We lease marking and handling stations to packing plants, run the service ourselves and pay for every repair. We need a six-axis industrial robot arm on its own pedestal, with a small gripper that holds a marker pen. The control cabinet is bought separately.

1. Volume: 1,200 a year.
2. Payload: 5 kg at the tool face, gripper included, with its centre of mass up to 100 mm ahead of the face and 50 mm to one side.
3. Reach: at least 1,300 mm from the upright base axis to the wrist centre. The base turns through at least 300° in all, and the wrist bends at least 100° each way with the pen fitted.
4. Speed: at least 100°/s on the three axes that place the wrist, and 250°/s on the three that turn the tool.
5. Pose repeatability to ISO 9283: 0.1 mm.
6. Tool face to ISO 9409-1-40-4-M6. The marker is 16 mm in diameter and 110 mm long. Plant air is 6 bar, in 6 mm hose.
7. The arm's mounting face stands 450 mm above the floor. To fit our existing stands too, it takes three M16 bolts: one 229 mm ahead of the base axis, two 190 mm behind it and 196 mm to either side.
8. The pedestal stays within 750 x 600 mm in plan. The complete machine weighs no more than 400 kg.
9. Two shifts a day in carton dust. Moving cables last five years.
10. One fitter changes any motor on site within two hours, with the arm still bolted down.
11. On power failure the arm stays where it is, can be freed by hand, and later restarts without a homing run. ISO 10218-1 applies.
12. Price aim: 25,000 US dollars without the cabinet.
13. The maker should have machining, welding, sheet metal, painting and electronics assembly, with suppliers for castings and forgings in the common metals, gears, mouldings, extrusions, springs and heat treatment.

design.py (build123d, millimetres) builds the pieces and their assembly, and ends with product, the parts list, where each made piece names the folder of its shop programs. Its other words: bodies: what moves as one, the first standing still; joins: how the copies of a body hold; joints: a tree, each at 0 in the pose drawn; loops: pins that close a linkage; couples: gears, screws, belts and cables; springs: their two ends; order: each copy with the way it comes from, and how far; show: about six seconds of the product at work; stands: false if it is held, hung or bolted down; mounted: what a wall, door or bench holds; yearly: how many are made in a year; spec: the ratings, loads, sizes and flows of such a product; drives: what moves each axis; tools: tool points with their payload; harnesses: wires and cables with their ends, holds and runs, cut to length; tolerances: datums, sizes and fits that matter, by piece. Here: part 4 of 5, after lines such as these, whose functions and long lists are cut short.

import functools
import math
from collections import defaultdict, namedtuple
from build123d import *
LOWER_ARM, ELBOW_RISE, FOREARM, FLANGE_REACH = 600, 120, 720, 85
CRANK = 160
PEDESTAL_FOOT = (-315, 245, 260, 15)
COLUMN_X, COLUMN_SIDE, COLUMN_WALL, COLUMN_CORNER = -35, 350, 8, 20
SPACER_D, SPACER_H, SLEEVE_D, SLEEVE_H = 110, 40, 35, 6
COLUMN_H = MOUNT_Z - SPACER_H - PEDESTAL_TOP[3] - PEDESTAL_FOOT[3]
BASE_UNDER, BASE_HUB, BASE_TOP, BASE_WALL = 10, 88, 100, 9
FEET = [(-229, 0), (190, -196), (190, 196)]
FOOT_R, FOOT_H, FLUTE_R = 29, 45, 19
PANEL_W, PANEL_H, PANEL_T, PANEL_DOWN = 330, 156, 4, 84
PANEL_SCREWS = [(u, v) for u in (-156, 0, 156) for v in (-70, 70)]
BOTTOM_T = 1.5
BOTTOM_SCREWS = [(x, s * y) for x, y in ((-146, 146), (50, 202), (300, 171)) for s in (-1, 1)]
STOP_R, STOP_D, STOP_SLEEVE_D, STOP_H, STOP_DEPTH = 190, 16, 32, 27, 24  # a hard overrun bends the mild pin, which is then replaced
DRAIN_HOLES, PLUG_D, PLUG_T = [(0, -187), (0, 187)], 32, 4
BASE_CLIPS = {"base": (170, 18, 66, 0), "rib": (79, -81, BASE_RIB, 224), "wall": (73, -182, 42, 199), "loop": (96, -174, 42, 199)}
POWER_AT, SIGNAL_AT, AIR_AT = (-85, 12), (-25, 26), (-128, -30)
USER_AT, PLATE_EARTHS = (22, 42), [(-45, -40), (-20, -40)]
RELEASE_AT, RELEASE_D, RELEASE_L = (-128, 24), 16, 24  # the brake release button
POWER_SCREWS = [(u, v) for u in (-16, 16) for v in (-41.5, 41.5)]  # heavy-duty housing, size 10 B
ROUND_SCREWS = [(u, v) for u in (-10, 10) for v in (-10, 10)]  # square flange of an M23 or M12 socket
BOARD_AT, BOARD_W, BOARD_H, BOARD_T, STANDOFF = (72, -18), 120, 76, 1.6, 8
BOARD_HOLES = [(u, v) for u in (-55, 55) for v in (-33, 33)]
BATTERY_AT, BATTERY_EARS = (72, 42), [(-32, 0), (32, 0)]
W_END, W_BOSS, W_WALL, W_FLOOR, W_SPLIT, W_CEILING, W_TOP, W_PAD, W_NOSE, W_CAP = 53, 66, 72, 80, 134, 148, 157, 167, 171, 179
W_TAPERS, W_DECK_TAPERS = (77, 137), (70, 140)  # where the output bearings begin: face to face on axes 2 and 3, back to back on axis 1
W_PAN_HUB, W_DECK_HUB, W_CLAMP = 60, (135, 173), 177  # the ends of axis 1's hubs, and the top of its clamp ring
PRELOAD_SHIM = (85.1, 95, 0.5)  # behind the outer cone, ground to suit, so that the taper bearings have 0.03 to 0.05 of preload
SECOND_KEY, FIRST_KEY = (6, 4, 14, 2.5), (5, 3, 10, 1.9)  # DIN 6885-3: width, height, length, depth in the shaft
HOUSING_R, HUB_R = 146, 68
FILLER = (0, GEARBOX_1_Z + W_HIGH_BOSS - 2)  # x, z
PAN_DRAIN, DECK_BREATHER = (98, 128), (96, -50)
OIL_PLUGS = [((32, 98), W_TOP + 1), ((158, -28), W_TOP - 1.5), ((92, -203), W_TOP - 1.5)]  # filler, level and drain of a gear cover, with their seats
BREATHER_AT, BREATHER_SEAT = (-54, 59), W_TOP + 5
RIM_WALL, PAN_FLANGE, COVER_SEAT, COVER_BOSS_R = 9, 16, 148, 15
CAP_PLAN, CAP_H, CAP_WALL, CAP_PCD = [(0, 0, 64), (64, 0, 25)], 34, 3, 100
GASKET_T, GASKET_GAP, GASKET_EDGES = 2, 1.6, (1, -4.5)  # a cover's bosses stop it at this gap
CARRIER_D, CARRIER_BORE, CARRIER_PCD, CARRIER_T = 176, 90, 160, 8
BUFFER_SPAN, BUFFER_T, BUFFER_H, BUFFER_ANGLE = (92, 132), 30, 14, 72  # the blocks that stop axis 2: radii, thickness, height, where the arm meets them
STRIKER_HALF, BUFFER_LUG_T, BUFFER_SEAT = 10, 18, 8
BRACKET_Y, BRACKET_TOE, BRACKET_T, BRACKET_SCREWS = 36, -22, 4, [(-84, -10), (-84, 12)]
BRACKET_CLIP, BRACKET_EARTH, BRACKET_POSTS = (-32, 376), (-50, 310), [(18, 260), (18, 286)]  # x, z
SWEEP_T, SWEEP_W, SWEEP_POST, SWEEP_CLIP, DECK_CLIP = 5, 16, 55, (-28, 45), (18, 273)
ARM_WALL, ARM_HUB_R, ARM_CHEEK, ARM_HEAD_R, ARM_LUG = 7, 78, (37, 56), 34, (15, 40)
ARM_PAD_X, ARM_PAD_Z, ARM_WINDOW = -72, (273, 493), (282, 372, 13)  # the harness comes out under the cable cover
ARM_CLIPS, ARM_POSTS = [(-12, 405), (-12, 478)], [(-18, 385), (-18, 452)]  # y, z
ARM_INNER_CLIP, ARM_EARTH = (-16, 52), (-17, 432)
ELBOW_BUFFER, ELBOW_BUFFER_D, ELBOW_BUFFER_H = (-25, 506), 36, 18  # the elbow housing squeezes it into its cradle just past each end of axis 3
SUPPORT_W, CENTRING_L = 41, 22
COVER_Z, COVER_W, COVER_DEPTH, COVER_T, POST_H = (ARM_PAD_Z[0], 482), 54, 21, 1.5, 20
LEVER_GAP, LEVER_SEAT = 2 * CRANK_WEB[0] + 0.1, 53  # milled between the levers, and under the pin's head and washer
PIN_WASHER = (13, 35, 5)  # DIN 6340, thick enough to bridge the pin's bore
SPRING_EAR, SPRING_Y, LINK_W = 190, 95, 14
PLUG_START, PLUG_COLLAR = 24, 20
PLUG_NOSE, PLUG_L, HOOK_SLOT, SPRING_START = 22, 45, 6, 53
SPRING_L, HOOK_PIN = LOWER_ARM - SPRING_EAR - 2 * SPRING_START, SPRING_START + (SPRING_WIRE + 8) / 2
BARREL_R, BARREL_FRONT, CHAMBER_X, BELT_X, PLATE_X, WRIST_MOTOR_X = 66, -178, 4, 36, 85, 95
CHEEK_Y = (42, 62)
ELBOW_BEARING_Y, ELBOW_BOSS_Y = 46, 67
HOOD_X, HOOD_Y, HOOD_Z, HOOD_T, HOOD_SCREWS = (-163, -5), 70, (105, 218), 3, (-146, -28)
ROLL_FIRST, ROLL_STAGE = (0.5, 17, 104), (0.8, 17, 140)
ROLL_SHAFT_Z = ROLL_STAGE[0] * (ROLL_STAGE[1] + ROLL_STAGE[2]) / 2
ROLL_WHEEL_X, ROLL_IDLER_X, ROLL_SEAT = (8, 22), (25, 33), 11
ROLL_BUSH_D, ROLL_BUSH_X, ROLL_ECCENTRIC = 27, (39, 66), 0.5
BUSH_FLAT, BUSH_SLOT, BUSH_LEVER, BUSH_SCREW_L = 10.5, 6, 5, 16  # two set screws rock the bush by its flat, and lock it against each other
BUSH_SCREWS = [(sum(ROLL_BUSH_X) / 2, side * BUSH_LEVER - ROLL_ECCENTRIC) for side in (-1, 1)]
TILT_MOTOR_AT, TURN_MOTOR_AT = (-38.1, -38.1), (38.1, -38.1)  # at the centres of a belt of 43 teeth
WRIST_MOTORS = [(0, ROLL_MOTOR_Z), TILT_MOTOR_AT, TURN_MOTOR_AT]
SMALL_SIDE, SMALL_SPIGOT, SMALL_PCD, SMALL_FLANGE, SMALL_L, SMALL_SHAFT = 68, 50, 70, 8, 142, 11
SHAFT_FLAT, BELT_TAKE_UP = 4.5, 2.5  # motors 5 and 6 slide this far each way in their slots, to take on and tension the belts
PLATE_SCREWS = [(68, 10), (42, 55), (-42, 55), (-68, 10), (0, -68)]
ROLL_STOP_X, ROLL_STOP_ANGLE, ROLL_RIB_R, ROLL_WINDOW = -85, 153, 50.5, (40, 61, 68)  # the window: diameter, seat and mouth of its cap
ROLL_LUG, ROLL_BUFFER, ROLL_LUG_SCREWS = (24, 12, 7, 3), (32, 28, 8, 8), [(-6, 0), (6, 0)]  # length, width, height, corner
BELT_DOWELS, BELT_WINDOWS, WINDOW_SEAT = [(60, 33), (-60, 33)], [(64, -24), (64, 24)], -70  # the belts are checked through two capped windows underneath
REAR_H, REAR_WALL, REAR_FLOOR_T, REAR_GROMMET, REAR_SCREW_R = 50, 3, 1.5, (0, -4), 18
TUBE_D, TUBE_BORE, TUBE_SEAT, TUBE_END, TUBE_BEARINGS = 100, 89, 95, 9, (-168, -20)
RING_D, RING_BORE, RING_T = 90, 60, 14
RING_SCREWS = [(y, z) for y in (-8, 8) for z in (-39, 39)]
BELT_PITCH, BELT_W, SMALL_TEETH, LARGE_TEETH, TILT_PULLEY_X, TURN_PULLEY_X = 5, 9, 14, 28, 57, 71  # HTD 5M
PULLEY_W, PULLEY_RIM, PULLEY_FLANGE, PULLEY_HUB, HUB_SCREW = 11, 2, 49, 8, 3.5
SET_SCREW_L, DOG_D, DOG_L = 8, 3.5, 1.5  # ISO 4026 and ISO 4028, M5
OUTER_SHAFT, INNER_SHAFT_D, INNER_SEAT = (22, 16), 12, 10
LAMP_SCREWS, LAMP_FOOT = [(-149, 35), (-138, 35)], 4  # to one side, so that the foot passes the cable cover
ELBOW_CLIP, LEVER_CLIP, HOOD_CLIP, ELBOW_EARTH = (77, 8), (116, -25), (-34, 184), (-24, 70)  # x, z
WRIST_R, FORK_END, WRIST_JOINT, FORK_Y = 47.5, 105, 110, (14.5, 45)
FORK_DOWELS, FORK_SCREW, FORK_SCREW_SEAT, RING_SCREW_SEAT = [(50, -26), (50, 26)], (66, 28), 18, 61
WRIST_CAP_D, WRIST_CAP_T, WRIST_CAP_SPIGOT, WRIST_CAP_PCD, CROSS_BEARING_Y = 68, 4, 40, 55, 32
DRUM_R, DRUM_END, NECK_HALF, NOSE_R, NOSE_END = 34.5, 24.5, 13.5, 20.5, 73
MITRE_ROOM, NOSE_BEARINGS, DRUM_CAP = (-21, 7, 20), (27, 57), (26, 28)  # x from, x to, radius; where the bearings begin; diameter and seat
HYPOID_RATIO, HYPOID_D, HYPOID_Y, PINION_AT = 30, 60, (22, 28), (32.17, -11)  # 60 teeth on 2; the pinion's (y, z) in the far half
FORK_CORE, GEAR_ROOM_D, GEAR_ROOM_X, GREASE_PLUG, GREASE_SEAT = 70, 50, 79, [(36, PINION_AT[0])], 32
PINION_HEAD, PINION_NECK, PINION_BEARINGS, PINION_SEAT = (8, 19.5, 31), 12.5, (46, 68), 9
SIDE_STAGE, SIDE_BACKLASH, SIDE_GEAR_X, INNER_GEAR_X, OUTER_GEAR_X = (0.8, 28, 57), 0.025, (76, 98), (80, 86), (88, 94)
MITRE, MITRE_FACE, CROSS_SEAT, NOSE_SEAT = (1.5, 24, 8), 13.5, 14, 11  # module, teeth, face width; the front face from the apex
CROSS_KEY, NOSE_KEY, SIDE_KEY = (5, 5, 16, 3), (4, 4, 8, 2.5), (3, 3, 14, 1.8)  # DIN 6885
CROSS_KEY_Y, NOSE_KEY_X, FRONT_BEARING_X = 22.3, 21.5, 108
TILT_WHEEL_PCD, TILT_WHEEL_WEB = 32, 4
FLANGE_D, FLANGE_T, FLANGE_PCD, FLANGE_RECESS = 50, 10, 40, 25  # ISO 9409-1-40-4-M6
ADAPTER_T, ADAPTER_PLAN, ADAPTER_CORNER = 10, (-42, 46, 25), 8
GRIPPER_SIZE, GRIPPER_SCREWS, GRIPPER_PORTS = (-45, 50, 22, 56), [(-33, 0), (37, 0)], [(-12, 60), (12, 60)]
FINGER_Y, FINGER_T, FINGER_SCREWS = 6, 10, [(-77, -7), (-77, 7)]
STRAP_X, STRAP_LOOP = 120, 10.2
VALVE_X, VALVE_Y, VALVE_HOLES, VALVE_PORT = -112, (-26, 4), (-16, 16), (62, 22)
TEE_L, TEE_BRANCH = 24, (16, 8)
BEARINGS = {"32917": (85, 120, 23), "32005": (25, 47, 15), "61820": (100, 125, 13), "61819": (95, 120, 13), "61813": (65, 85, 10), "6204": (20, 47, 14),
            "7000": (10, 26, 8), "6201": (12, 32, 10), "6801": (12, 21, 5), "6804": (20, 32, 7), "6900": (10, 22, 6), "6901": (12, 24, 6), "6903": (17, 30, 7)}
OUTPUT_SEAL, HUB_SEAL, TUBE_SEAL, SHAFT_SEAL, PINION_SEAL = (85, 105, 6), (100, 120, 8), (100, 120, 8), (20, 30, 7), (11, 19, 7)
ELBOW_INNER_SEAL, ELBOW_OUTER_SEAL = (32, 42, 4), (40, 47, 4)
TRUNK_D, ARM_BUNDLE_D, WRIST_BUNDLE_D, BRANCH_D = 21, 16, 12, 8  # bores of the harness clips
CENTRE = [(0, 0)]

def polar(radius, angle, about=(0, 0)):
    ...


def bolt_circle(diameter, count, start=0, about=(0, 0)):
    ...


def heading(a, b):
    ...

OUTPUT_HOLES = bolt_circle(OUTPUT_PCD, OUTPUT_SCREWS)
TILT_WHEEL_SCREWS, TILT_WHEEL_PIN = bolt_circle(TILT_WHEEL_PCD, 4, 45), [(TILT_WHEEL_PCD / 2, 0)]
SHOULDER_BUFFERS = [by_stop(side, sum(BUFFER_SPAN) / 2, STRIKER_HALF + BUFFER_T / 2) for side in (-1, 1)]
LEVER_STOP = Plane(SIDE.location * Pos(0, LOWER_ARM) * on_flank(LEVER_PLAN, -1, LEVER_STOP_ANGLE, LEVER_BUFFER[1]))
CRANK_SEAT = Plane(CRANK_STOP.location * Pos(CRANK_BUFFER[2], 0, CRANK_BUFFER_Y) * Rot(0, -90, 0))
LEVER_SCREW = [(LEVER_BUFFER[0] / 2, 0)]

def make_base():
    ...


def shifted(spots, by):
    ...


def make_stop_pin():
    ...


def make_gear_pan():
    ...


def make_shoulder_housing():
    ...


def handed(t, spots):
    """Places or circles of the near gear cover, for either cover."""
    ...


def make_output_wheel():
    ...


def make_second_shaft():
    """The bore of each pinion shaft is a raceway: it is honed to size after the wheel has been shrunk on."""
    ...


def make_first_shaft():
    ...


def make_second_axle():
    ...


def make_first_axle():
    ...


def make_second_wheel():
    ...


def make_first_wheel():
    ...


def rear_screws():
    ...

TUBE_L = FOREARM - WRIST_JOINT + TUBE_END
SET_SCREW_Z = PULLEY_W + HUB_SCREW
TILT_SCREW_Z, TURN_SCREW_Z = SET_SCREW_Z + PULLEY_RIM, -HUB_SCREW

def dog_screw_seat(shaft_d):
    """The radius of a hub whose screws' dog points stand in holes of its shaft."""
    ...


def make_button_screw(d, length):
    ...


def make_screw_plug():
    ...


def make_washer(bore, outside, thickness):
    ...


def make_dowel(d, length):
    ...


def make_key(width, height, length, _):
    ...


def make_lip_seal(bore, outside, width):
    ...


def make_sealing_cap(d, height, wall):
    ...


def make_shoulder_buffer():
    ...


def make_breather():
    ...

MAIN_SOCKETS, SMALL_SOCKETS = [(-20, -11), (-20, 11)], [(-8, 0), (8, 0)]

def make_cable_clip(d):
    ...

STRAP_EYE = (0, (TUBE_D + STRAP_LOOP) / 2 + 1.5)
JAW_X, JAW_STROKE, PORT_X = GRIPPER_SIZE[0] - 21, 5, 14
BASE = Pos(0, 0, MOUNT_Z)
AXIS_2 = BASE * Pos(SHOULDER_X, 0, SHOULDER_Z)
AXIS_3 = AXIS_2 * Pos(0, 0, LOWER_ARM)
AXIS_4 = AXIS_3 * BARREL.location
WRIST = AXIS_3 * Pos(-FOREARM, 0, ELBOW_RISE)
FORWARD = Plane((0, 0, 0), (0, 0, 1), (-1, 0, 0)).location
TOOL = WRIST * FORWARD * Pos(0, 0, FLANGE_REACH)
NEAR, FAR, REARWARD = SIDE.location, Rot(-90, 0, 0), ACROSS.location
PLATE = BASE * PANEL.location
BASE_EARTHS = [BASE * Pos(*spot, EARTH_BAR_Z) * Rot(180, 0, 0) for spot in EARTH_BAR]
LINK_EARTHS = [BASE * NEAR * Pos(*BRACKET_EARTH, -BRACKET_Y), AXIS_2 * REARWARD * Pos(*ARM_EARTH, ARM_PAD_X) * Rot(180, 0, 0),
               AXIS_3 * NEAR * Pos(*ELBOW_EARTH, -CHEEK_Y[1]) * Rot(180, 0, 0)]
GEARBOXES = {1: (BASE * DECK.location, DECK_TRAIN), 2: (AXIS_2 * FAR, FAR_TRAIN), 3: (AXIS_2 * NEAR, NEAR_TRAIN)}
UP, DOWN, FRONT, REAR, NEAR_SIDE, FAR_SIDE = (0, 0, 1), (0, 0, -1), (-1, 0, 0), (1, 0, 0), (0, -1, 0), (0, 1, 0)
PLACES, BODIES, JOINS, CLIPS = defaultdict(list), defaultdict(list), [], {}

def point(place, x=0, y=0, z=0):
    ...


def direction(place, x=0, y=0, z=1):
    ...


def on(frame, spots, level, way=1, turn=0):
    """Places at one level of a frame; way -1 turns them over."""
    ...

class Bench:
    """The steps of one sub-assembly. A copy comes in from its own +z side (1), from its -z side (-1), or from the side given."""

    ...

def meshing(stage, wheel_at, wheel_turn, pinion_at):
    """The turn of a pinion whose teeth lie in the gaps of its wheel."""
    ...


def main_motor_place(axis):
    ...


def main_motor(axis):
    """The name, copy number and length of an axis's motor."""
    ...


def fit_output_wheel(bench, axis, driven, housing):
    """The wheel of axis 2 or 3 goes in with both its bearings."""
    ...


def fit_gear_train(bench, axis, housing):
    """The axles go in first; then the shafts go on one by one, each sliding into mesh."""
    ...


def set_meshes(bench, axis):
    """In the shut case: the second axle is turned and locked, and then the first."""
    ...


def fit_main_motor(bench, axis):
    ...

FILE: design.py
def fit_shoulder(line):
    frame, t = GEARBOXES[1]
    base = line.put("Base", "base", BASE)
    for hold, (x, y, z, turn) in BASE_CLIPS.items():
        line.clip(hold, TRUNK_D, "base", on(BASE, [(x, y)], z, -1, turn)[0])
    line.put("Earth screw", "base", BASE_EARTHS, travel=12)
    stop = on(BASE, [(-STOP_R, 0)], BASE_TOP)
    line.put("Stop sleeve", "base", stop)
    line.put("Stop pin", "base", stop, travel=60, into=base)
    line.put("Sealing cap", "base", on(BASE, DRAIN_HOLES, BASE_TOP - PLUG_T), into=base)
    line.put("Panel gasket", "base", PLATE * Pos(0, 0, -GASKET_GAP), into=base, how="glue")
    shoulder = Bench("shoulder")
    pan = shoulder.put("Gear pan", "shoulder", frame)
    wheel = shoulder.put("Output wheel", "base", frame, travel=120)
    shoulder.bearing("32917", frame, W_DECK_TAPERS[0], ("base", "shoulder"), -1, 60, wheel, pan)
    shoulder.put("Seal sleeve", "base", frame, -1, into=wheel)
    shoulder.put("Hub seal", "shoulder", on(frame, CENTRE, W_DECK_TAPERS[0] - 1, -1), into=pan)
    fit_gear_train(shoulder, 1, pan)
    lid = Bench("shoulder housing")
    housing = lid.put("Shoulder housing", "shoulder", BASE)
    for side in (1, -1):
        for spot, end in zip(SHOULDER_BUFFERS, (-1, 1)):
            place = on(AXIS_2 * NEAR, [spot], -side * W_WALL, side, 90 + end * BUFFER_ANGLE)[0]
            lid.put("Shoulder buffer", "shoulder", place, travel=20)
            lid.screws("M8x16", "shoulder", place * Pos(0, 0, BUFFER_SEAT), "Button", 10)
    shoulder.mount(lid, UP, 60)
    shoulder.screws("M8x30", "shoulder", on(frame, t.screws, W_SPLIT - PAN_FLANGE, -1))
    shoulder.bearing("32917", frame, W_DECK_TAPERS[1], ("base", "shoulder"), 1, 60, wheel, housing)
    shoulder.put("Preload shim", "base", on(frame, CENTRE, W_DECK_TAPERS[1] + BEARINGS["32917"][2]))
    shoulder.put("Clamp ring", "base", frame)
    shoulder.put("Hub seal", "shoulder", on(frame, CENTRE, W_DECK_HUB[1] - 0.5 - HUB_SEAL[2]), into=housing)
    set_meshes(shoulder, 1)
    shoulder.put("Screw plug", "shoulder", on(BASE * NEAR, [FILLER], HOUSING_R - 2))
    shoulder.put("Screw plug", "shoulder", on(frame, [PAN_DRAIN], W_WALL + 1, -1))
    shoulder.put("Breather", "shoulder", on(frame, [DECK_BREATHER], W_TOP))
    line.mount(shoulder, UP, 120)
    line.screws("M8x140", "base", on(frame, OUTPUT_HOLES, W_CLAMP))  # class 12.9, 40 N m
    fit_main_motor(line, 1)
    line.put("Cable guide", "base", frame, travel=600, into="Output wheel-1")
    bracket = Bench("harness bracket")
    bracket.put("Harness bracket", "shoulder", frame * Pos(0, 0, W_PAD))
    bracket.put("Hex spacer M5", "shoulder", on(BASE * NEAR, BRACKET_POSTS, -BRACKET_Y))
    bracket.clip("bracket", ARM_BUNDLE_D, "shoulder", on(BASE * NEAR, [BRACKET_CLIP], -BRACKET_Y, turn=135)[0])
    bracket.put("Earth screw", "shoulder", LINK_EARTHS[0], travel=12)
    line.mount(bracket, UP, 400)
    line.screws("M6x12", "shoulder", on(frame, BRACKET_SCREWS, W_PAD + BRACKET_T))
    sweep, back = Bench("harness arm"), BASE * NEAR * Pos(0, 0, POST_H - BRACKET_Y)
    sweep.put("Harness arm", "shoulder", back)
    sweep.put("Long spacer M5", "shoulder", on(back, [SWEEP_CLIP], SWEEP_T))
    sweep.clip("sweep", TRUNK_D, "shoulder", on(back, [SWEEP_CLIP], SWEEP_T + SWEEP_POST, turn=180)[0])
    line.mount(sweep, DOWN, 300, path=[[-DECK_CLIP[0] / 2, POST_H + SWEEP_T / 2 - BRACKET_Y, 0], [0, 0, -300]])
    line.screws("M5x10", "shoulder", on(back, BRACKET_POSTS, SWEEP_T), "Button")
    line.clip("deck", TRUNK_D, "shoulder", on(back, [DECK_CLIP], SWEEP_T, turn=90)[0])


def fit_lower_arm(line):
    near = AXIS_2 * NEAR
    bench = Bench("lower arm")
    arm = bench.put("Lower arm", "lower arm", AXIS_2)
    bench.clip("hub", ARM_BUNDLE_D, "lower arm", on(near, [ARM_INNER_CLIP], -ARM_CHEEK[0], turn=-90)[0])
    for hold, spot in zip(("window", "neck"), ARM_CLIPS):
        bench.clip(hold, ARM_BUNDLE_D, "lower arm", on(AXIS_2 * REARWARD, [spot], ARM_PAD_X, -1, 90)[0])
    for side in (1, -1):
        bench.put("Elbow buffer", "lower arm", on(near, [ELBOW_BUFFER], side * (ARM_LUG[1] + 1), side))
        bench.screws("M8x16", "lower arm", on(near, [ELBOW_BUFFER], side * (ARM_LUG[1] + 1 + BUFFER_SEAT), side), "Button", 12)
    sides = [on(AXIS_2 * LEVER_STOP.location, LEVER_SCREW, side * (ARM_LUG[1] + 1), side)[0] for side in (1, -1)]
    for name, place in [*[("Lever buffer", place) for place in sides], ("Crank buffer", AXIS_2 * CRANK_SEAT.location)]:
        bench.put(name, "lower arm", place, travel=80)
        bench.screws("M8x16", "lower arm", place * Pos(0, 0, BUFFER_SEAT), "Button", 24)
    bench.put("Earth screw", "lower arm", LINK_EARTHS[1], travel=12)
    bench.put("Centring sleeve", "lower arm", AXIS_2 * FAR, into=arm)
    bench.bearing("61820", near, SUPPORT_W, ("shoulder", "lower arm"), housing=arm)
    bench.put("Bearing carrier", "shoulder", near)
    line.mount(bench, UP, 320, path=[[0, 1, 0], [0, 0, 320]])
    for axis, driven, name in ((2, "lower arm", "Far gear cover"), (3, "crank", "Near gear cover")):
        frame, t = GEARBOXES[axis]
        if axis == 3:  # the arm now hangs on its wheel, and has centred the carrier
            line.put("Sealing washer", "shoulder", on(near, bolt_circle(CARRIER_PCD, 6), W_FLOOR - 3))
            line.screws("M8x20", "shoulder", on(near, bolt_circle(CARRIER_PCD, 6), W_FLOOR - 2))
        fit_output_wheel(line, axis, driven, "Shoulder housing-1")
        fit_gear_train(line, axis, "Shoulder housing-1")
        lid = Bench(name.lower())
        cover = lid.put(name, "shoulder", frame)
        lid.put("Oil plug", "shoulder", [on(frame, handed(t, [spot]), seat)[0] for spot, seat in OIL_PLUGS])
        lid.put("Breather", "shoulder", on(frame, handed(t, [BREATHER_AT]), BREATHER_SEAT))
        line.mount(lid, direction(frame), 60)
        line.screws("M8x30", "shoulder", on(frame, t.screws, COVER_SEAT), "Cover")
        if axis == 3:
            line.put("Crank", "crank", AXIS_2, path=[[0, 24, 0], [130, 0, 20], [200, 0, 0]])
        line.put("Output seal", "shoulder", on(frame, CENTRE, W_NOSE - 0.5 - OUTPUT_SEAL[2]), into=cover)
        line.screws("M8x130", driven, on(frame, OUTPUT_HOLES, W_PAD))  # class 12.9, 40 N m
        set_meshes(line, axis)
        fit_main_motor(line, axis)
        line.put("Shoulder cap", "shoulder", on(frame, CENTRE, W_NOSE), into=cover)


def tilt_unit():
    near, far, forward = WRIST * NEAR * Rot(0, 0, 180 / MITRE[1]), WRIST * FAR, WRIST * FORWARD
    spindle = Bench("spindle")
    flange = spindle.put("Tool flange", "flange", forward)
    spindle.put("Shaft seal", "tilt body", on(forward, CENTRE, NOSE_END - SHAFT_SEAL[2]), -1, 70, "Tilt body-1")
    spindle.bearing("6903", forward, NOSE_BEARINGS[1], ("flange", "tilt body"), -1, 60, flange)
    bench = Bench("tilt unit")
    drum = bench.put("Tilt body", "tilt body", WRIST)
    bench.mount(spindle, FRONT, 70)
    bench.bearing("6901", forward, NOSE_BEARINGS[0], ("flange", "tilt body"), -1, 80, flange)
    bench.put("Shim washer", "flange", on(forward, CENTRE, NOSE_BEARINGS[0] - 1), -1, 70)
    bench.put("Nose key", "flange", on(forward * REARWARD, [(0, NOSE_KEY_X)], NOSE_SEAT / 2 - NOSE_KEY[3]), into=flange, path=[[0, 0, 3], [70, 0, 0]])
    bench.put("Nose mitre gear", "flange", forward, into=flange, path=[[18, 0, 0], [0, -60, 0]])
    bench.put("Thin nut M8", "flange", on(forward, CENTRE, MITRE_FACE, -1), 1, 60, flange, "glue")
    bench.put("Drum cap", "tilt body", on(WRIST * REARWARD, CENTRE, DRUM_CAP[1]), into=drum)
    for frame in (near, far):
        bench.bearing("61813", frame, FORK_Y[0], ("tilt body", "tube"), shaft=drum)
    bench.put("Dowel 4x10", "tilt body", on(far, TILT_WHEEL_PIN, HYPOID_Y[0] - 6), into=drum)
    bench.put("Tilt wheel", "tilt body", far)
    bench.screws("M4x10", "tilt body", on(far, TILT_WHEEL_SCREWS, HYPOID_Y[0] + TILT_WHEEL_WEB))
    cross = Bench("cross shaft")
    shaft = cross.put("Cross shaft", cross.name, near)
    cross.key("Cross key", cross.name, near, CROSS_SEAT / 2 - CROSS_KEY[3], CROSS_KEY_Y, shaft)
    for name in ("Cross mitre gear", "Turn wheel"):
        cross.put(name, cross.name, near, into=shaft)
    bench.mount(cross, NEAR_SIDE, 80)
    return bench


def fork_half(name, body, half, way):
    """One half of the fork with its hypoid pinion; the side gear's teeth lie to the front (way 1) or to the rear (-1)."""
    turn = meshing(SIDE_STAGE, (0, 0), 90 + 90 * way, PINION_AT)
    axis, width = on(half * REARWARD, [PINION_AT], 0, turn=turn)[0], BEARINGS["7000"][2]
    shaft = Bench(body)
    pinion = shaft.put(name, body, axis)
    shaft.bearing("7000", axis, PINION_BEARINGS[0], (body, "tube"), travel=70)
    shaft.put("Pinion spacer", "tube", on(axis, CENTRE, PINION_BEARINGS[0] + width), travel=60)
    shaft.bearing("7000", axis, PINION_BEARINGS[1], (body, "tube"))
    shaft.key("Side key", body, axis, PINION_SEAT / 2 - SIDE_KEY[3], sum(SIDE_GEAR_X) / 2, pinion)
    bench = Bench(f"fork with {body}")
    fork = bench.put("Wrist fork", "tube", half)
    bench.mount(shaft, REAR, 90)
    bench.put("Circlip 26", "tube", on(half * REARWARD, [PINION_AT], SIDE_GEAR_X[0]), into=fork, how="snap")
    bench.put("Side gear", body, on(axis, CENTRE, SIDE_GEAR_X[way < 0], way), REAR)
    bench.put("Thin nut M8", body, on(axis, CENTRE, SIDE_GEAR_X[1]), into=pinion, how="glue")
    bench.put("Dowel 6x16", "tube", on(half * NEAR, FORK_DOWELS[:1], -8), into=fork)
    bench.put("Oil plug", "tube", on(half, GREASE_PLUG, -GREASE_SEAT, -1))
    return bench


def long_shafts():
    rearward = WRIST * REARWARD
    inner = Bench("inner shaft")
    shaft = inner.put("Inner drive shaft", inner.name, rearward * Rot(0, 0, -45))
    inner.put("Inner shaft gear", inner.name, rearward, -1, into=shaft)
    bench = Bench("long shafts")
    shaft = bench.put("Outer drive shaft", "outer shaft", rearward * Rot(0, 0, -45))
    bench.bearing("6804", rearward, FRONT_BEARING_X, ("outer shaft", "tube"), -1, shaft=shaft)
    plate = bench.put("Bearing plate", "tube", rearward, -1)
    bench.put("Snap ring 32", "tube", on(rearward, CENTRE, FRONT_BEARING_X + BEARINGS["6804"][2] + 0.1), 1, FOREARM, plate, "snap")
    gear = bench.put("Outer shaft gear", "outer shaft", rearward, -1, into=shaft)
    bench.bearing("6801", rearward, OUTER_GEAR_X[0], ("inner shaft", "outer shaft"), -1, housing=gear)
    bench.mount(inner, FRONT, FOREARM + 20)
    return bench


def wrist_unit():
    halves = (WRIST, WRIST * Rot(180, 0, 0))
    bench = fork_half("Tilt pinion", "tilt pinion", halves[0], -1)
    bench.mount(tilt_unit(), NEAR_SIDE, 60)
    bench.mount(fork_half("Turn pinion", "turn pinion", halves[1], 1), NEAR_SIDE, 60)
    for half in halves:
        frame = half * FAR
        bench.screws("M6x30", "tube", on(half * NEAR, [FORK_SCREW], -FORK_SCREW_SEAT, -1), sunk=30)
        bench.put("Shim washer", "cross shaft", on(frame, CENTRE, CROSS_BEARING_Y - 1))
        bench.bearing("6201", frame, CROSS_BEARING_Y, ("cross shaft", "tube"), shaft="Cross shaft-1")
        cap = bench.put("Wrist cap", "tube", frame)
        bench.screws("M4x12", "tube", on(frame, bolt_circle(WRIST_CAP_PCD, 4), FORK_Y[1] + WRIST_CAP_T), "Countersunk")
        bench.put("Sealing cap", "tube", on(frame, CENTRE, FORK_Y[1]), into=cap)
    bench.mount(long_shafts(), REAR, 40)
    return bench


def belt_unit():
    frame, (_, _, width) = AXIS_4 * Pos(0, ROLL_SHAFT_Z), BEARINGS["6900"]
    bench = Bench("belt housing")
    housing = bench.put("Belt housing", "upper arm", AXIS_3 * Pos(0, 0, ELBOW_RISE))
    bench.put("Shaft seal", "upper arm", on(AXIS_4, CENTRE, BELT_X), -1, into=housing)
    bench.put("Pinion seal", "upper arm", on(AXIS_4, WRIST_MOTORS[:1], BELT_X), -1, into=housing)
    gears, place = Bench("roll shaft"), frame * Rot(0, 0, ROLL_TURN)  # the shaft stands on its pinion, and each bearing is pressed on by its inner ring
    shaft = gears.put("Roll shaft", "roll shaft", place)
    gears.put("Roll intermediate wheel", "roll shaft", place, travel=50, into=shaft)
    gears.bearing("6900", frame, ROLL_BUSH_X[0], ("roll shaft", "upper arm"), shaft=shaft)
    gears.put("Roll bush", "upper arm", on(frame, [(-ROLL_ECCENTRIC, 0)], ROLL_BUSH_X[1], -1), REAR)
    gears.bearing("6900", frame, ROLL_BUSH_X[1] - width, ("roll shaft", "upper arm"), shaft=shaft)
    bench.mount(gears, FRONT, 40)
    bench.screws(f"M5x{BUSH_SCREW_L}", "upper arm", on(AXIS_3, BUSH_SCREWS, ELBOW_RISE + ROLL_SHAFT_Z + BUSH_FLAT + BUSH_SCREW_L), "Set", 20)  # set from above, once the case is shut
    return bench


def wrist_motor_place(axis):
    """Each motor is turned so that the tapped hole in its back lies outward."""
    return AXIS_4 * Pos(*WRIST_MOTORS[axis - 4], WRIST_MOTOR_X) * Rot(0, 0, (0, 90, -90)[axis - 4])


def fit_wrist_drives(bench):
    """The belts are laid over their large pulleys before the plate shuts the housing. Each motor goes in at the inner end of its slots, and is drawn outward."""
    for name, body, start, bore, level, spot in (("Tilt pulley", "outer shaft", TILT_PULLEY_X, SHAFT_SEAL[0], TILT_SCREW_Z, TILT_MOTOR_AT),
                                                 ("Turn pulley", "inner shaft", TURN_PULLEY_X, INNER_SHAFT_D, TURN_SCREW_Z, TURN_MOTOR_AT)):
        hub, place = Bench(name.lower()), on(AXIS_4, CENTRE, start + PULLEY_W, -1, -135)[0]
        pulley = hub.put(name, body, place)
        if body == "outer shaft":
            hub.bearing("6801", place, 0, ("inner shaft", body), -1, housing=pulley)
        bench.mount(hub, REAR, 60)
        for side in (REARWARD, NEAR):
            bench.put("Dog screw", body, on(place * side, [(0, level)], dog_screw_seat(bore)), travel=16)
        bench.put("Toothed belt", "upper arm", on(AXIS_4, CENTRE, start + (PULLEY_W - BELT_W) / 2, turn=heading((0, 0), spot)))
    bench.put("Dowel 6x16", "upper arm", on(AXIS_4, BELT_DOWELS, PLATE_X - 8.5), into="Belt housing-1")
    bench.put("Motor plate", "upper arm", on(AXIS_4, CENTRE, PLATE_X))
    bench.screws("M6x70", "upper arm", on(AXIS_4, PLATE_SCREWS, WRIST_MOTOR_X))
    for axis, name, pulley in ((4, "Roll", None), (5, "Tilt", TILT_PULLEY_X), (6, "Turn", TURN_PULLEY_X)):
        place, spot, rotor = wrist_motor_place(axis), WRIST_MOTORS[axis - 4], f"rotor {axis}"
        motor = Bench(f"motor {axis}")
        motor.unit([(f"{name} motor stator", "upper arm", place),
                    (f"{name} motor rotor", rotor, place * Rot(0, 0, meshing(ROLL_FIRST, (0, ROLL_SHAFT_Z), ROLL_TURN, spot) * (axis == 4))),
                    (f"{name} brake", "upper arm", place * Pos(0, 0, 100)), (f"{name} resolver", "upper arm", place * Pos(0, 0, 121))])
        if pulley:
            seat = place * Pos(0, 0, pulley - WRIST_MOTOR_X)
            motor.put("Motor pulley", rotor, seat, FRONT)
            motor.screws("M5x8", rotor, on(seat * REARWARD, [(0, SET_SCREW_Z)], SHAFT_FLAT + SET_SCREW_L), "Set")
            bench.mount(motor, REAR, 240, path=[[0, *polar(BELT_TAKE_UP, heading(spot, (0, 0)))], [240, 0, 0]])
        else:
            bench.mount(motor, REAR, 240)
        bench.screws("M5x16", "upper arm", on(place, bolt_circle(SMALL_PCD, 4, 45), SMALL_FLANGE))
    bench.put("Sealing cap", "upper arm", on(AXIS_3, BELT_WINDOWS, ELBOW_RISE + WINDOW_SEAT, -1), travel=8, into="Belt housing-1")


def upper_arm_unit():
    start = WRIST_JOINT - FOREARM
    tube = Bench("tube")
    shaft = tube.put("Arm tube", "tube", on(AXIS_4, CENTRE, start))
    for level, way in ((start, -1), (TUBE_END - RING_T, 1)):
        tube.put("Tube ring", "tube", on(AXIS_4, CENTRE, level), way, into=shaft, how="braze")
    tube.bearing("61819", AXIS_4, TUBE_BEARINGS[0], ("tube", "upper arm"), 1, 200)
    bench = Bench("upper arm")
    housing = bench.put("Elbow housing", "upper arm", AXIS_3)
    bench.put("Hex spacer M5", "upper arm", on(AXIS_3 * NEAR, [ELBOW_CLIP], CHEEK_Y[0], -1), travel=10)
    bench.clip("elbow", ARM_BUNDLE_D, "upper arm", on(AXIS_3 * NEAR, [ELBOW_CLIP], CHEEK_Y[0] - POST_H, -1, 158)[0])
    bench.clip("lever", WRIST_BUNDLE_D, "upper arm", on(AXIS_3 * NEAR, [LEVER_CLIP], CHEEK_Y[0], -1, 140)[0])
    bench.put("Earth screw", "upper arm", LINK_EARTHS[2], travel=12)
    bench.mount(tube, FRONT, 200)
    bench.put("Tube seal", "upper arm", on(AXIS_4, CENTRE, BARREL_FRONT + TUBE_SEAL[2], -1), 1, TUBE_L, housing)
    bench.bearing("61819", AXIS_4, TUBE_BEARINGS[1], ("tube", "upper arm"), 1, 80)
    wheel = Bench("roll wheel")
    gear = wheel.put("Roll wheel", "tube", AXIS_4)
    wheel.bearing("6804", AXIS_4, TUBE_END, ("outer shaft", "tube"), -1, housing=gear)
    bench.mount(wheel, REAR, 60)
    bench.screws("M5x20", "tube", on(AXIS_4, RING_SCREWS, ROLL_WHEEL_X[1] - 6.5))
    lug = AXIS_3 * Pos(ROLL_STOP_X, TUBE_SEAT / 2, ELBOW_RISE) * FAR
    stop = Bench("roll stop")
    stop.put("Roll buffer", "tube", lug, into=stop.put("Roll stop lug", "tube", lug), how="glue")
    bench.mount(stop, FAR_SIDE, 40)
    bench.screws("M5x10", "tube", on(lug, ROLL_LUG_SCREWS, ROLL_LUG[2]), "Button", 20)
    bench.put("Window cap", "upper arm", on(lug, CENTRE, ROLL_WINDOW[1] - TUBE_SEAT / 2), into=housing)
    bench.put("Dowel 6x16", "upper arm", on(AXIS_4, BELT_DOWELS, BELT_X - 8.5), into=housing)
    bench.mount(belt_unit(), REAR, 60)
    bench.mount(wrist_unit(), FRONT, FOREARM + 20)
    bench.screws("M5x60", "tube", on(WRIST * REARWARD, RING_SCREWS, RING_SCREW_SEAT, -1), sunk=20)
    fit_wrist_drives(bench)
    floor = bench.put("Rear floor", "upper arm", on(REAR_FACE, CENTRE, -REAR_FLOOR_T))
    bench.put("Rear gasket", "upper arm", REAR_FACE, into=floor, how="glue")
    lamp = AXIS_3 * Pos(0, 0, ELBOW_RISE - BARREL_R - 1)
    bench.put("Signal lamp", "upper arm", lamp, -1)
    bench.screws("M4x12", "upper arm", on(lamp, LAMP_SCREWS, -LAMP_FOOT, -1))
    return bench


def fit_elbow_and_rod(line):
    line.mount(upper_arm_unit(), UP, 120)
    for frame in (AXIS_3 * NEAR, AXIS_3 * FAR):
        line.put("Elbow inner seal", "upper arm", on(frame, CENTRE, ELBOW_BEARING_Y, -1), -1, into="Elbow housing-1")
        line.put("Elbow shim ring", "lower arm", on(frame, CENTRE, ARM_LUG[1]))
        line.bearing("32005", frame, ELBOW_BEARING_Y, ("lower arm", "upper arm"), housing="Elbow housing-1")
        line.put("Elbow outer seal", "upper arm", on(frame, CENTRE, ELBOW_BOSS_Y - 0.5 - ELBOW_OUTER_SEAL[2]), into="Elbow housing-1")
        line.put("Elbow shaft", "lower arm", frame, travel=60, into="Lower arm-1", how="glue")
    lower, upper, half = AXIS_2 * NEAR * Pos(CRANK, 0), AXIS_3 * NEAR * Pos(CRANK, 0), BEARINGS["6204"][2] / 2
    bench = Bench("rod")
    link = bench.put("Parallel rod", "rod", AXIS_2 * Pos(CRANK, 0, 0))
    for frame, body in ((lower, "crank"), (upper, "upper arm")):
        bench.bearing("6204", frame, -half, (body, "rod"), -1)
        bench.put("Circlip 47", "rod", on(frame, CENTRE, -half, -1), into=link, how="snap")
    bench.put("Rod spacer", "crank", on(lower, CENTRE, half))
    for side in (1, -1):
        bench.put("Rod spacer", "upper arm", on(upper, CENTRE, side * half, side))
    line.mount(bench, REAR, 200)
    line.put("Crank pin", "crank", lower, into="Crank-1", how="glue", path=[[0, 50, 0], [150, 0, 0]])
    line.put("Rod pin", "upper arm", on(upper, CENTRE, 0, -1), -1, 140)
    line.put("Washer M12", "upper arm", on(upper, CENTRE, -LEVER_SEAT, -1))
    line.put("Nut M12", "upper arm", on(upper, CENTRE, -LEVER_SEAT - PIN_WASHER[2], -1), into="Rod pin-1", how="glue")

def fit_springs(line):
    for name, side in (("near", 1), ("far", -1)):
        foot, head = AXIS_2 * Pos(0, -side * SPRING_Y, SPRING_EAR), AXIS_3 * Pos(0, -side * SPRING_Y, 0) * Rot(0, 180, 0)
        ends = []
        for frame, body, link in ((foot, f"{name} spring foot", "shoulder"), (head, f"{name} spring head", "lower arm")):
            end = Bench(body)
            plug = end.put("Spring plug", body, on(frame, CENTRE, PLUG_START))
            end.unit([("Link head", body, frame * NEAR), ("Link ball", link, frame * NEAR)], direction(frame, z=-1))
            ends.append((end, plug))
        (bench, low_plug), (top, high_plug) = ends
        bench.put("Balance spring", bench.name, on(foot, CENTRE, SPRING_START))
        bench.put("Dowel 8x20", bench.name, on(foot * NEAR, [(0, HOOK_PIN)], -10), into=low_plug)
        bench.put("Inner guard", bench.name, on(foot, CENTRE, PLUG_START + PLUG_COLLAR / 2), 1, 360, low_plug, "glue")
        bench.mount(top, UP, 40)
        bench.put("Dowel 8x20", top.name, on(head * NEAR, [(0, HOOK_PIN)], -10), into=high_plug)
        bench.put("Outer guard", top.name, on(head, CENTRE, PLUG_START), -1, 400, high_plug, "glue")
        line.mount(bench, FRONT, 300, path=[[0, -6 * side, 0], [-300, 0, 0]])  # stretched to its pivots with the lower arm upright
        line.screws("M10x30", "shoulder", on(foot * NEAR, CENTRE, side * LINK_W / 2, side))
        line.screws("M10x30", "lower arm", on(head * NEAR, CENTRE, side * LINK_W / 2, side))


def panel_unit():
    bench = Bench("connector plate")
    plate = bench.put("Connector plate", "base", PLATE)
    bench.put("Earth stud", "base", on(PLATE, PLATE_EARTHS, PANEL_T, -1), -1, into=plate)
    bench.put("Earth nut", "base", on(PLATE, PLATE_EARTHS, 0, -1))
    bench.put("Power socket", "base", on(PLATE, [POWER_AT], PANEL_T))
    bench.screws("M4x10", "base", on(PLATE, shifted(POWER_SCREWS, POWER_AT), PANEL_T + 4))
    bench.put("Round socket", "base", on(PLATE, [SIGNAL_AT], PANEL_T))
    bench.put("User socket", "base", on(PLATE, [USER_AT], PANEL_T))
    bench.screws("M3x6", "base", on(PLATE, shifted(ROUND_SCREWS, SIGNAL_AT) + shifted(ROUND_SCREWS, USER_AT), PANEL_T + 3))
    bench.put("Air inlet", "base", on(PLATE, [AIR_AT], PANEL_T))
    bench.put("Thin nut M12", "base", on(PLATE, [AIR_AT], 0, -1))
    bench.put("Release button", "base", on(PLATE, [RELEASE_AT], PANEL_T))
    bench.put("Button nut", "base", on(PLATE, [RELEASE_AT], 0, -1))
    bench.put("Hex spacer M3", "base", on(PLATE, shifted(BOARD_HOLES, BOARD_AT), 0, -1))
    bench.put("Measuring board", "base", on(PLATE, [BOARD_AT], -STANDOFF, -1))
    bench.screws("M3x6", "base", on(PLATE, shifted(BOARD_HOLES, BOARD_AT), -STANDOFF - BOARD_T, -1))
    bench.put("Battery pack", "base", on(PLATE, [BATTERY_AT], 0, -1))
    bench.screws("M3x6", "base", on(PLATE, shifted(BATTERY_EARS, BATTERY_AT), -3, -1))
    return bench


def fit_tool(line):
    hood = AXIS_3 * Pos(0, 0, HOOD_Z[1])
    bench = Bench("hood")
    bench.put("Valve hood", "upper arm", AXIS_3)
    bench.clip("hood", BRANCH_D, "upper arm", on(AXIS_3 * NEAR, [HOOD_CLIP], -HOOD_Y - HOOD_T, -1, 75)[0])
    bench.put("Nut M5", "upper arm", on(AXIS_3 * NEAR, [HOOD_CLIP], -HOOD_Y), travel=10)
    line.mount(bench, UP, 140)
    for side in (1, -1):
        line.screws("M8x16", "upper arm", on(AXIS_3 * NEAR, [(x, ELBOW_RISE) for x in HOOD_SCREWS], side * (HOOD_Y + HOOD_T), side), "Button")
    line.put("Solenoid valve", "upper arm", on(hood, [(VALVE_X, y) for y in VALVE_Y], 0))
    line.screws("M3x30", "upper arm", on(hood, [(VALVE_X + x, y) for x in VALVE_HOLES for y in VALVE_Y], 27))
    line.put("Air tee", "upper arm", TEE, into="Solenoid valve-2")
    line.put("Hose strap", "tube", WRIST * Pos(STRAP_X, 0, 0), into="Arm tube-1", how="tie", in_place="tied")
    line.put("Dowel 6x16", "flange", on(TOOL, [(FLANGE_PCD / 2, 0)], -8), into="Tool flange-1")
    line.put("Tool adapter", "flange", TOOL)
    line.screws("M6x12", "flange", on(TOOL, bolt_circle(FLANGE_PCD, 4, 45), 3.5))
    middle = TOOL * Pos(0, 0, ADAPTER_T + GRIPPER_SIZE[3] / 2)
    jaws = {"near jaw": middle * Rot(90, 0, 0), "far jaw": middle * Rot(-90, 0, 0)}
    line.unit([("Gripper body", "flange", TOOL * Pos(0, 0, ADAPTER_T)), *[("Gripper jaw", *jaw) for jaw in jaws.items()]])
    line.screws("M5x60", "flange", on(TOOL, GRIPPER_SCREWS, ADAPTER_T + GRIPPER_SIZE[3] - 5.5))
    for body, jaw in jaws.items():
        line.put("Gripper finger", body, jaw, DOWN)
        line.screws("M4x12", body, on(jaw, FINGER_SCREWS, FINGER_Y + FINGER_T + 4))
    line.put("Pen", "flange", middle, DOWN, 60)  # only the shut fingers hold it


def close_covers(line):
    line.mount(panel_unit(), direction(PLATE), 60)
    line.screws("M5x10", "base", on(PLATE, PANEL_SCREWS, PANEL_T), "Button")
    floor = Bench("bottom plate")
    plate = floor.put("Bottom plate", "base", on(BASE, CENTRE, BASE_UNDER - BOTTOM_T))
    floor.put("Glide sheet", "base", on(BASE, CENTRE, BASE_UNDER), into=plate, how="glue")
    line.mount(floor, DOWN, 40)
    line.screws("M5x10", "base", on(BASE, BOTTOM_SCREWS, BASE_UNDER - BOTTOM_T, -1), "Button")
    for axis in GEARBOXES:
        back = main_motor_place(axis) * Pos(0, 0, main_motor(axis)[2])
        line.put("Motor cap", "shoulder", back)
        line.put("Cap screw M5x40", "shoulder", on(back, bolt_circle(CAP_PCD, 4, 45), CAP_H - 5), path=[direction(back, z=50), [200, 0, 0]])
    line.put("Hex spacer M5", "lower arm", on(AXIS_2 * REARWARD, ARM_POSTS, ARM_PAD_X, -1))
    line.put("Cable cover", "lower arm", AXIS_2, FRONT)
    line.screws("M5x10", "lower arm", on(AXIS_2 * REARWARD, ARM_POSTS, ARM_PAD_X - POST_H - COVER_T, -1), "Button")
    line.put("Rear cover", "upper arm", REAR_FACE, travel=60)
    line.put("Grommet", "upper arm", on(REAR_FACE, [REAR_GROMMET], REAR_H), into="Rear cover-1", how="snap")
    line.screws("M5x55", "upper arm", on(REAR_FACE, rear_screws(), REAR_H - 5))


def set_on_pedestal(line):
    bench = Bench("pedestal")  # MIG fillet welds
    foot = bench.put("Pedestal foot", "base", Pos(0, 0, 0))
    column = bench.put("Pedestal column", "base", Pos(COLUMN_X, 0, PEDESTAL_FOOT[3]), into=foot, how="weld")
    bench.put("Pedestal top", "base", Pos(0, 0, PEDESTAL_FOOT[3] + COLUMN_H), into=column, how="weld")
    line.put("Foot spacer", "base", on(BASE, FEET, -SPACER_H), -1)
    line.mount(bench, DOWN, 20)
    line.put("Washer M16", "base", on(BASE, FEET, FOOT_H), travel=170)
    line.put("Foot bolt", "base", on(BASE, FEET, FOOT_H + 3), travel=170)
    line.put("Power plug", "base", on(PLATE, [POWER_AT], PANEL_T + 29))
    line.put("Signal plug", "base", on(PLATE, [SIGNAL_AT], PANEL_T))
    line.put("User plug", "base", on(PLATE, [USER_AT], PANEL_T))


ROLL_TURN = meshing(ROLL_STAGE, (0, 0), 0, (0, ROLL_SHAFT_Z))
VALVES = [AXIS_3 * Pos(VALVE_X, y, HOOD_Z[1]) for y in VALVE_Y]
TEE = VALVES[1] * Plane((VALVE_PORT[0], 0, VALVE_PORT[1]), UP, REAR).location
REAR_FACE = AXIS_4 * Pos(0, 0, WRIST_MOTOR_X + SMALL_L + REAR_FLOOR_T)
LINE = Bench("robot")
for stage in (fit_shoulder, fit_lower_arm, fit_elbow_and_rod, fit_springs, fit_tool, close_covers, set_on_pedestal):
    stage(LINE)


# ---------------------------------------------------------------- wiring
# The drives, the brake outputs, the stop circuit and the I/O stand in the cabinet, which is left out.
# Rails: six three-phase drive outputs, 260 V, 3.2 A (9 A peak) for axes 1 to 3 and 1 A (3 A peak) for axes 4 to 6; a 24 V, 3 A brake output,
#   which the stop circuit cuts together with the drives, and 24 V from a battery-backed supply, which the release button puts on the brakes instead; all by the power floor cable.
#   Each brake has its own return: the cabinet's selector closes all six for work, with the release supply off, or locks the drives, turns that supply on and closes one.
#   24 V, 0.3 A for the measuring board by the signal floor cable; the board makes 5 V and 3.3 V, and with that off it wakes on a 3.6 V battery to read the resolvers
#   and count their turns. 24 V outputs, 0.05 A each, for the two valves and the lamp by the user socket.
# Each motor has one plug for phases, earth and brake, wired to the power socket, and one for its resolver: three twisted pairs in a screen, to J3 or J4 of the board,
#   which takes the screens to the connector plate. The trunk's wires are 600 V, in a closed sleeve.
# The power socket's own earth contact, which mates first and earths its housing and hood, is wired to a stud of the connector plate, and a second stud
#   to the earth bar of the base. From there shoulder, lower arm and upper arm each have an earth lead.

LINK_NETS = ["+24V", "GND", "RS485_A", "RS485_B"]
HOSE = {"kind": "blue PU hose 6x4", "d": 6}
MAIN_TAILS = (100, 110)  # from the gland to the motor plug and to the resolver plug
TAILS = {"motor 4": 60, "resolver 4": 63, "motor 5": 80, "resolver 5": 70, "motor 6": 70, "resolver 6": 115}
# From the harness arm's clip to the deck the trunk turns with axis 1 as a whole. It is hardly twisted: its flat loop on the glide sheet winds and unwinds, on a radius of about 70 or more.
BASE_LOOP = [(x, y, 21) for x, y in ((160, -98), (182, -9), (156, 80), (91, 146), (2, 172), (-85, 146), (-134, 69), (-111, -19))]
USERS = ("valve 1", "valve 2", "lamp")


def resolver_nets(axis):
    return ["EXC_A", "EXC_B", f"SIN{axis}_A", f"SIN{axis}_B", f"COS{axis}_A", f"COS{axis}_B", "SCREEN"]


def led(frame, *points):
    """Points along which the fitter leads a run."""
    return [point(frame, *p) for p in points]


def sleeved(*via):
    return {"via": via, "cover": "sleeve"}


def flex(size, colour):
    return f"{size} PTFE flex 600 V {colour}"


def end_on(copy, by, frame, at, out, row=(0, 1, 0), **more):
    return {"on": copy, "by": by, "at": point(frame, *at), "out": direction(frame, *out), "row": direction(frame, *row), **more}


def socket_back(copy, by, spot, level, pins):
    """The contacts on the inside of a socket in the connector plate; "spring" stands for crimp contacts that latch in their insert"""
    return end_on(copy, by, PLATE, (*spot, level), DOWN, pins={str(k + 1): point(PLATE, *pin, level) for k, pin in enumerate(shifted(pins, spot))})


def inner_harness():
    ends = {"power": socket_back("Power socket-1", "spring", POWER_AT, PANEL_T - 8, [(4.5 * (k % 6 - 2.5), 6 * (k // 6 - 2.5)) for k in range(36)]),
            "button": socket_back("Release button-1", "solder", RELEASE_AT, PANEL_T - RELEASE_L, bolt_circle(8, 3)),
            "brakes": {"by": "splice", "at": point(BASE, 235, 18, 48), "along": FRONT},
            "plate earth": end_on("Earth stud-1", "ring M5", PLATE, (*PLATE_EARTHS[0], 0), FAR_SIDE, DOWN),
            **{f"bar {k}": end_on(f"Earth screw-{k + 1}", "ring M5", BASE_EARTHS[k], (0, 0, 0), REAR, UP) for k in (1, 2, 3)},
            **{f"earth {k}": end_on(f"Earth screw-{k + 4}", "ring M5", place, (0, 0, 0), out, UP) for k, place, out in zip((1, 2, 3), LINK_EARTHS, (REAR, FAR_SIDE, NEAR_SIDE))},
            "user": socket_back("User socket-1", "spring", USER_AT, PANEL_T - 10, bolt_circle(10, 6)),
            "air": end_on("Air inlet-1", "fitting", PLATE, (*AIR_AT, PANEL_T - 16), DOWN),
            "air feed": end_on("Air tee-1", "fitting", TEE, (0, 0, TEE_L), UP),
            "lamp": end_on("Signal lamp-1", "JST PH 2", AXIS_3, (-215, 16, 43), FAR_SIDE, REAR),
            **{f"valve {k + 1}": end_on(f"Solenoid valve-{k + 1}", "JST PH 2", valve, (50, 0, 10), REAR, keyed="numbered sleeve") for k, valve in enumerate(VALVES)},
            **{ref: {"board": "Measuring board-1", "ref": ref, "keyed": "numbered sleeve"} for ref in ("J3", "J4")}}
    ends["power"]["pins"]["PE"] = point(PLATE, POWER_AT[0], POWER_AT[1] + 24, PANEL_T - 8)
    holds = {**CLIPS, "bore": {"tie": "Harness arm-1", "at": point(BASE, 0, 2, BASE_HUB - 6), "along": UP},
             "grommet": {"by": "Grommet-1", "at": point(REAR_FACE, *REAR_GROMMET, REAR_H - 1.5), "along": REAR}}
    runs = [["power", 80, "plate earth"], *[[f"bar {k}", 155 - 20 * k, "base"] for k in (1, 2, 3)],
            ["button", 240, *led(BASE, (250, -105, 105), (228, -15, 58)), "base"], ["brakes", 75, "base"],
            ["deck", 75, "earth 1"], ["window", 33, "earth 2"], ["hood", 155, "earth 3"],
            sleeved("power", 220, "base"), sleeved("user", 210, *led(BASE, (260, 18, 120), (240, 8, 70)), "base"), ["air", 242, "base"], ["J3", 206, "base"], ["J4", 235, "base"],
            sleeved("base", 135, "rib", 160, *led(BASE, (26, -110, 50), (28, -152, 42)), "wall", 24.5, "loop", 830, *led(BASE, *BASE_LOOP), "sweep",
                    125, *led(BASE, (4, -34, 32)), "bore", 192, "deck", 115, "bracket",
                    240, *led(AXIS_2, (60, 26, -72), (14, 26, -30), (0, 27, 15)), "hub",
                    378, *led(AXIS_2, (-8, 20, 130), (-28, 5, 230), (-58, 3, 315), (-79, 3, 370)), "window", 73, "neck",
                    246, *led(AXIS_3, (-68, 2, -66), (-22, 0, 0), (38, -5, 29)), "elbow",
                    62, "lever", 392, *led(AXIS_3, (182, -38, -48), (265, -42, -54), (325, -30, 0), (335, -10, 80)), "grommet"),
            sleeved("elbow", 335, *led(AXIS_3, (112, 10, 20), (108, 45, 38), (75, 78, 42), (30, 90, 70), (-16, 84, 130)), "hood"),
            ["hood", 205, *led(AXIS_3, (5, 75, 235), (55, 40, 250), (20, 6, 244)), "air feed"],
            *[sleeved("hood", 160 - y, *led(AXIS_3, (-12, 80, 222), (-3, 55, 238), (-10, y + 10, 232)), name) for name, y in zip(USERS, VALVE_Y)],
            sleeved("hood", 310, *led(AXIS_3, (-50, 82, 110), (-105, 78, 55), (-165, 70, 26), (-210, 45, 35)), "lamp")]
    cables = [{**HOSE, "from": "air", "to": "air feed"}]
    wires = [["PE", "power.PE", "plate earth.1", flex("2.5 mm2", "green-yellow"), 0], *[["PE", f"bar {k}.1", f"earth {k}.1", flex("1.5 mm2", "green-yellow"), 0] for k in (1, 2, 3)],
             ["BRAKE", "power.31", "button.2", flex("AWG20", "red"), 3], ["RELEASE_24V", "power.32", "button.3", flex("AWG20", "orange"), 3],
             ["BRAKES", "button.1", "brakes.1", flex("AWG20", "red"), 3]]
    for k, name in enumerate(USERS):
        wires += [[f"OUT{k + 1}", f"user.{2 * k + 1}", f"{name}.1", flex("AWG26", "black"), 0.05], ["0V", f"user.{2 * k + 2}", f"{name}.2", flex("AWG26", "blue"), 0.05]]
    for axis in range(1, 7):
        motor, resolver, main = f"motor {axis}", f"resolver {axis}", axis in GEARBOXES
        for name, by, (x, y) in zip((motor, resolver), ("Micro-Fit 2x3", "JST PH 7"), MAIN_SOCKETS if main else SMALL_SOCKETS):
            if main:
                kind, copy, length = main_motor(axis)
                ends[name] = end_on(f"{kind} motor stator-{copy}", by, main_motor_place(axis), (x + 5, y, length + 7), REAR, fitted_in_place=True)
            else:
                ends[name] = end_on(("Roll", "Tilt", "Turn")[axis - 4] + " motor stator-1", by, wrist_motor_place(axis), (x, y, SMALL_L + 2), UP, keyed="numbered sleeve")
            runs.append([f"gland {axis}" if main else "grommet", MAIN_TAILS[name == resolver] if main else TAILS[name], name])
        size, amps = ("AWG20", 3.2) if main else ("AWG22", 1)
        cores = [*[(f"{phase}{axis}", flex(size, "black"), amps) for phase in "UVW"], ("PE", flex(size, "green-yellow"), 0), (f"BRAKE{axis}_0V", flex("AWG24", "blue"), 0.5)]
        wires += [[net, f"power.{5 * axis - 4 + k}", f"{motor}.{k + 1}", wire, load] for k, (net, wire, load) in enumerate(cores)]
        wires.append(["BRAKES", "brakes.1", f"{motor}.6", flex("AWG24", "red"), 0.5])
        colours = ("white", "brown", "green", "yellow", "grey", "pink", "clear")
        cables.append({"kind": "3x2x0.14 screened robot cable", "d": 4, "from": "J3" if main else "J4", "to": resolver,
                       "cores": [[net, str((axis - 1) % 3 * 7 + k + 1), str(k + 1), colours[k], 0.03] for k, net in enumerate(resolver_nets(axis))]})
    branches = [led(BASE, (16, 20, 310), (70, -4, 298), (150, -20, 276), (226, -20, 262), (258, 35, 258), (254, 66, 290)),
                *[led(BASE, (14, 5 + 16 * s, 306), (48, 52 * s, 276), (68, 100 * s, 268), (72, 165 * s, 274), (54, 235 * s, 291)) for s in (1, -1)]]
    runs += [sleeved("deck", length, *way, f"gland {k + 1}") for k, (length, way) in enumerate(zip((435, 365, 370), branches))]
    return {"name": "Inner harness", "after": "Pen-1", "ends": ends, "holds": holds, "runs": runs, "wires": wires, "cables": cables}


def bonding_lead():
    ends = {"plate": end_on("Earth stud-2", "ring M5", PLATE, (*PLATE_EARTHS[1], 0), FAR_SIDE, DOWN), "bar": end_on("Earth screw-1", "ring M5", BASE_EARTHS[0], (0, 0, 0), REAR, UP)}
    return {"name": "Bonding lead", "after": "Pen-1", "ends": ends, "runs": [["plate", 215, "bar"]], "wires": [["PE", "plate.1", "bar.1", flex("2.5 mm2", "green-yellow"), 0]]}


def link_lead():
    ends = {"socket": socket_back("Round socket-1", "solder", SIGNAL_AT, PANEL_T - 10, bolt_circle(10, 4)), "J1": {"board": "Measuring board-1", "ref": "J1"}}
    wires = [[net, f"socket.{k + 1}", f"J1.{k + 1}", f"AWG24 {colour}", 0.3] for k, (net, colour) in enumerate(zip(LINK_NETS, ("red", "black", "green", "yellow")))]
    return {"name": "Link lead", "after": "Battery pack-1", "ends": ends, "runs": [{"via": ["socket", 80, "J1"], "cover": "twisted"}], "wires": wires}


def battery_lead():
    ends = {"pack": end_on("Battery pack-1", "lead", PLATE, (*BATTERY_AT, -16), DOWN), "J2": {"board": "Measuring board-1", "ref": "J2"}}
    wires = [["VBAT", "pack.1", "J2.1", "AWG24 red", 0.01], ["GND", "pack.2", "J2.2", "AWG24 black", 0.01]]
    return {"name": "Battery lead", "after": "Battery pack-1", "ends": ends, "runs": [["pack", 75, "J2"]], "wires": wires}


def valve_loop():
    ends = {"a": end_on("Air tee-1", "fitting", TEE, (TEE_BRANCH[0], 0, TEE_BRANCH[1]), REAR), "b": end_on("Solenoid valve-1", "fitting", VALVES[0], (VALVE_PORT[0], 0, VALVE_PORT[1]), REAR)}
    return {"name": "Valve loop", "ends": ends, "runs": [["a", 215, *led(VALVES[0], (62, 14, 66), (72, -30, 64), (112, -34, 42), (100, -4, 24)), "b"]], "cables": [{**HOSE, "from": "a", "to": "b"}]}


def gripper_hoses():
    """The loop over the wrist is long enough for the whole range of axes 5 and 6"""
    ends, runs = {}, []
    for k, (valve, (y, z)) in enumerate(zip(VALVES, GRIPPER_PORTS)):
        ends[f"valve {k}"] = end_on(f"Solenoid valve-{k + 1}", "fitting", valve, (-VALVE_PORT[0], 0, VALVE_PORT[1]), FRONT)
        ends[f"port {k}"] = end_on("Gripper body-1", "fitting", TOOL, (PORT_X, y, ADAPTER_T + z), REAR)
        runs += [{"via": [f"valve {k}", 480, *led(WRIST, (450, y, 100), (300, y, 62)), "tie"], **({"cover": "spiral"} if y < 0 else {})},
                 ["tie", 535, *led(WRIST, (40, y / 2, 95), (-65, y, 160), (-145, y, 115)), f"port {k}"]]
    return {"name": "Gripper hoses", "ends": ends, "holds": {"tie": {"by": "Hose strap-1", "at": point(WRIST, STRAP_X, *STRAP_EYE), "along": REAR}}, "runs": runs,
            "cables": [{**HOSE, "from": f"valve {k}", "to": f"port {k}"} for k in range(2)]}


def floor_cable(name, socket, by, at, kind, d, amps, length, **cover):
    """From its plug down to the floor, where it goes on to the cabinet."""
    y = at[0]
    ends = {"plug": end_on(socket, by, PLATE, at, NEAR_SIDE, REAR, drawn=f"{name} plug-1"), "cabinet": {"by": "open", "at": [800, y, d / 2 + 1], "out": FRONT}}
    return {"name": f"{name} floor cable", "ends": ends, "runs": [{"via": ["plug", length, [450, y, 440], [520, y, 220], [650, y, 50], "cabinet"], **cover}],
            "cables": [{"kind": kind, "d": d, "from": "plug", "to": "cabinet", "amps": amps}]}


HARNESSES = [inner_harness(), bonding_lead(), link_lead(), battery_lead(), valve_loop(), gripper_hoses(),
             floor_cable("Power", "Power socket-1", "heavy-duty", (POWER_AT[0], POWER_AT[1] - 62, PANEL_T + 65), "grey screened motor cable", 18, 3.2, 800, cover="grey spiral"),
             floor_cable("Signal", "Round socket-1", "M23", (SIGNAL_AT[0], SIGNAL_AT[1] - 36, PANEL_T + 82), "grey screened signal cable", 10, 0.3, 845),
             floor_cable("User", "User socket-1", "M12 8", (USER_AT[0], USER_AT[1] - 28, PANEL_T + 32), "grey control cable 8x0.25", 6, 0.15, 845)]

if __name__ == "__main__":
    assembly = Compound(children=[
        *[place * make_base() for place in PLACES["Base"]],  # Base
        *[place * make_cable_clip(21) for place in PLACES["Cable clip 21"]],  # Cable clip 21
        *[place * make_button_screw(5, 10) for place in PLACES["Earth screw"]],  # Earth screw
        *[place * make_washer(STOP_D, STOP_SLEEVE_D, STOP_H - 3) for place in PLACES["Stop sleeve"]],  # Stop sleeve
        *[place * make_stop_pin() for place in PLACES["Stop pin"]],  # Stop pin
        *[place * make_sealing_cap(PLUG_D, PLUG_T, 1.5) for place in PLACES["Sealing cap"]],  # Sealing cap
        *[place * make_gear_pan() for place in PLACES["Gear pan"]],  # Gear pan
        *[place * make_lip_seal(*OUTPUT_SEAL) for place in PLACES["Output seal"]],  # Output seal
        *[place * make_output_wheel() for place in PLACES["Output wheel"]],  # Output wheel
        *[place * make_second_shaft() for place in PLACES["Second shaft"]],  # Second shaft
        *[place * make_key(*SECOND_KEY) for place in PLACES["Second key"]],  # Second key
        *[place * make_second_wheel() for place in PLACES["Second wheel"]],  # Second wheel
        *[place * make_first_shaft() for place in PLACES["First shaft"]],  # First shaft
        *[place * make_key(*FIRST_KEY) for place in PLACES["First key"]],  # First key
        *[place * make_first_wheel() for place in PLACES["First wheel"]],  # First wheel
        *[place * make_washer(*PRELOAD_SHIM) for place in PLACES["Preload shim"]],  # Preload shim
        *[place * make_dowel(8, 20) for place in PLACES["Dowel 8x20"]],  # Dowel 8x20
        *[place * make_shoulder_housing() for place in PLACES["Shoulder housing"]],  # Shoulder housing
        *[place * make_screw_plug() for place in PLACES["Screw plug"]],  # Screw plug
        *[place * make_screw_plug() for place in PLACES["Oil plug"]],  # Oil plug
        *[place * make_breather() for place in PLACES["Breather"]],  # Breather
        *[place * make_shoulder_buffer() for place in PLACES["Shoulder buffer"]],  # Shoulder buffer
        *[place * make_second_axle() for place in PLACES["Second axle"]],  # Second axle
        *[place * make_first_axle() for place in PLACES["First axle"]],  # First axle
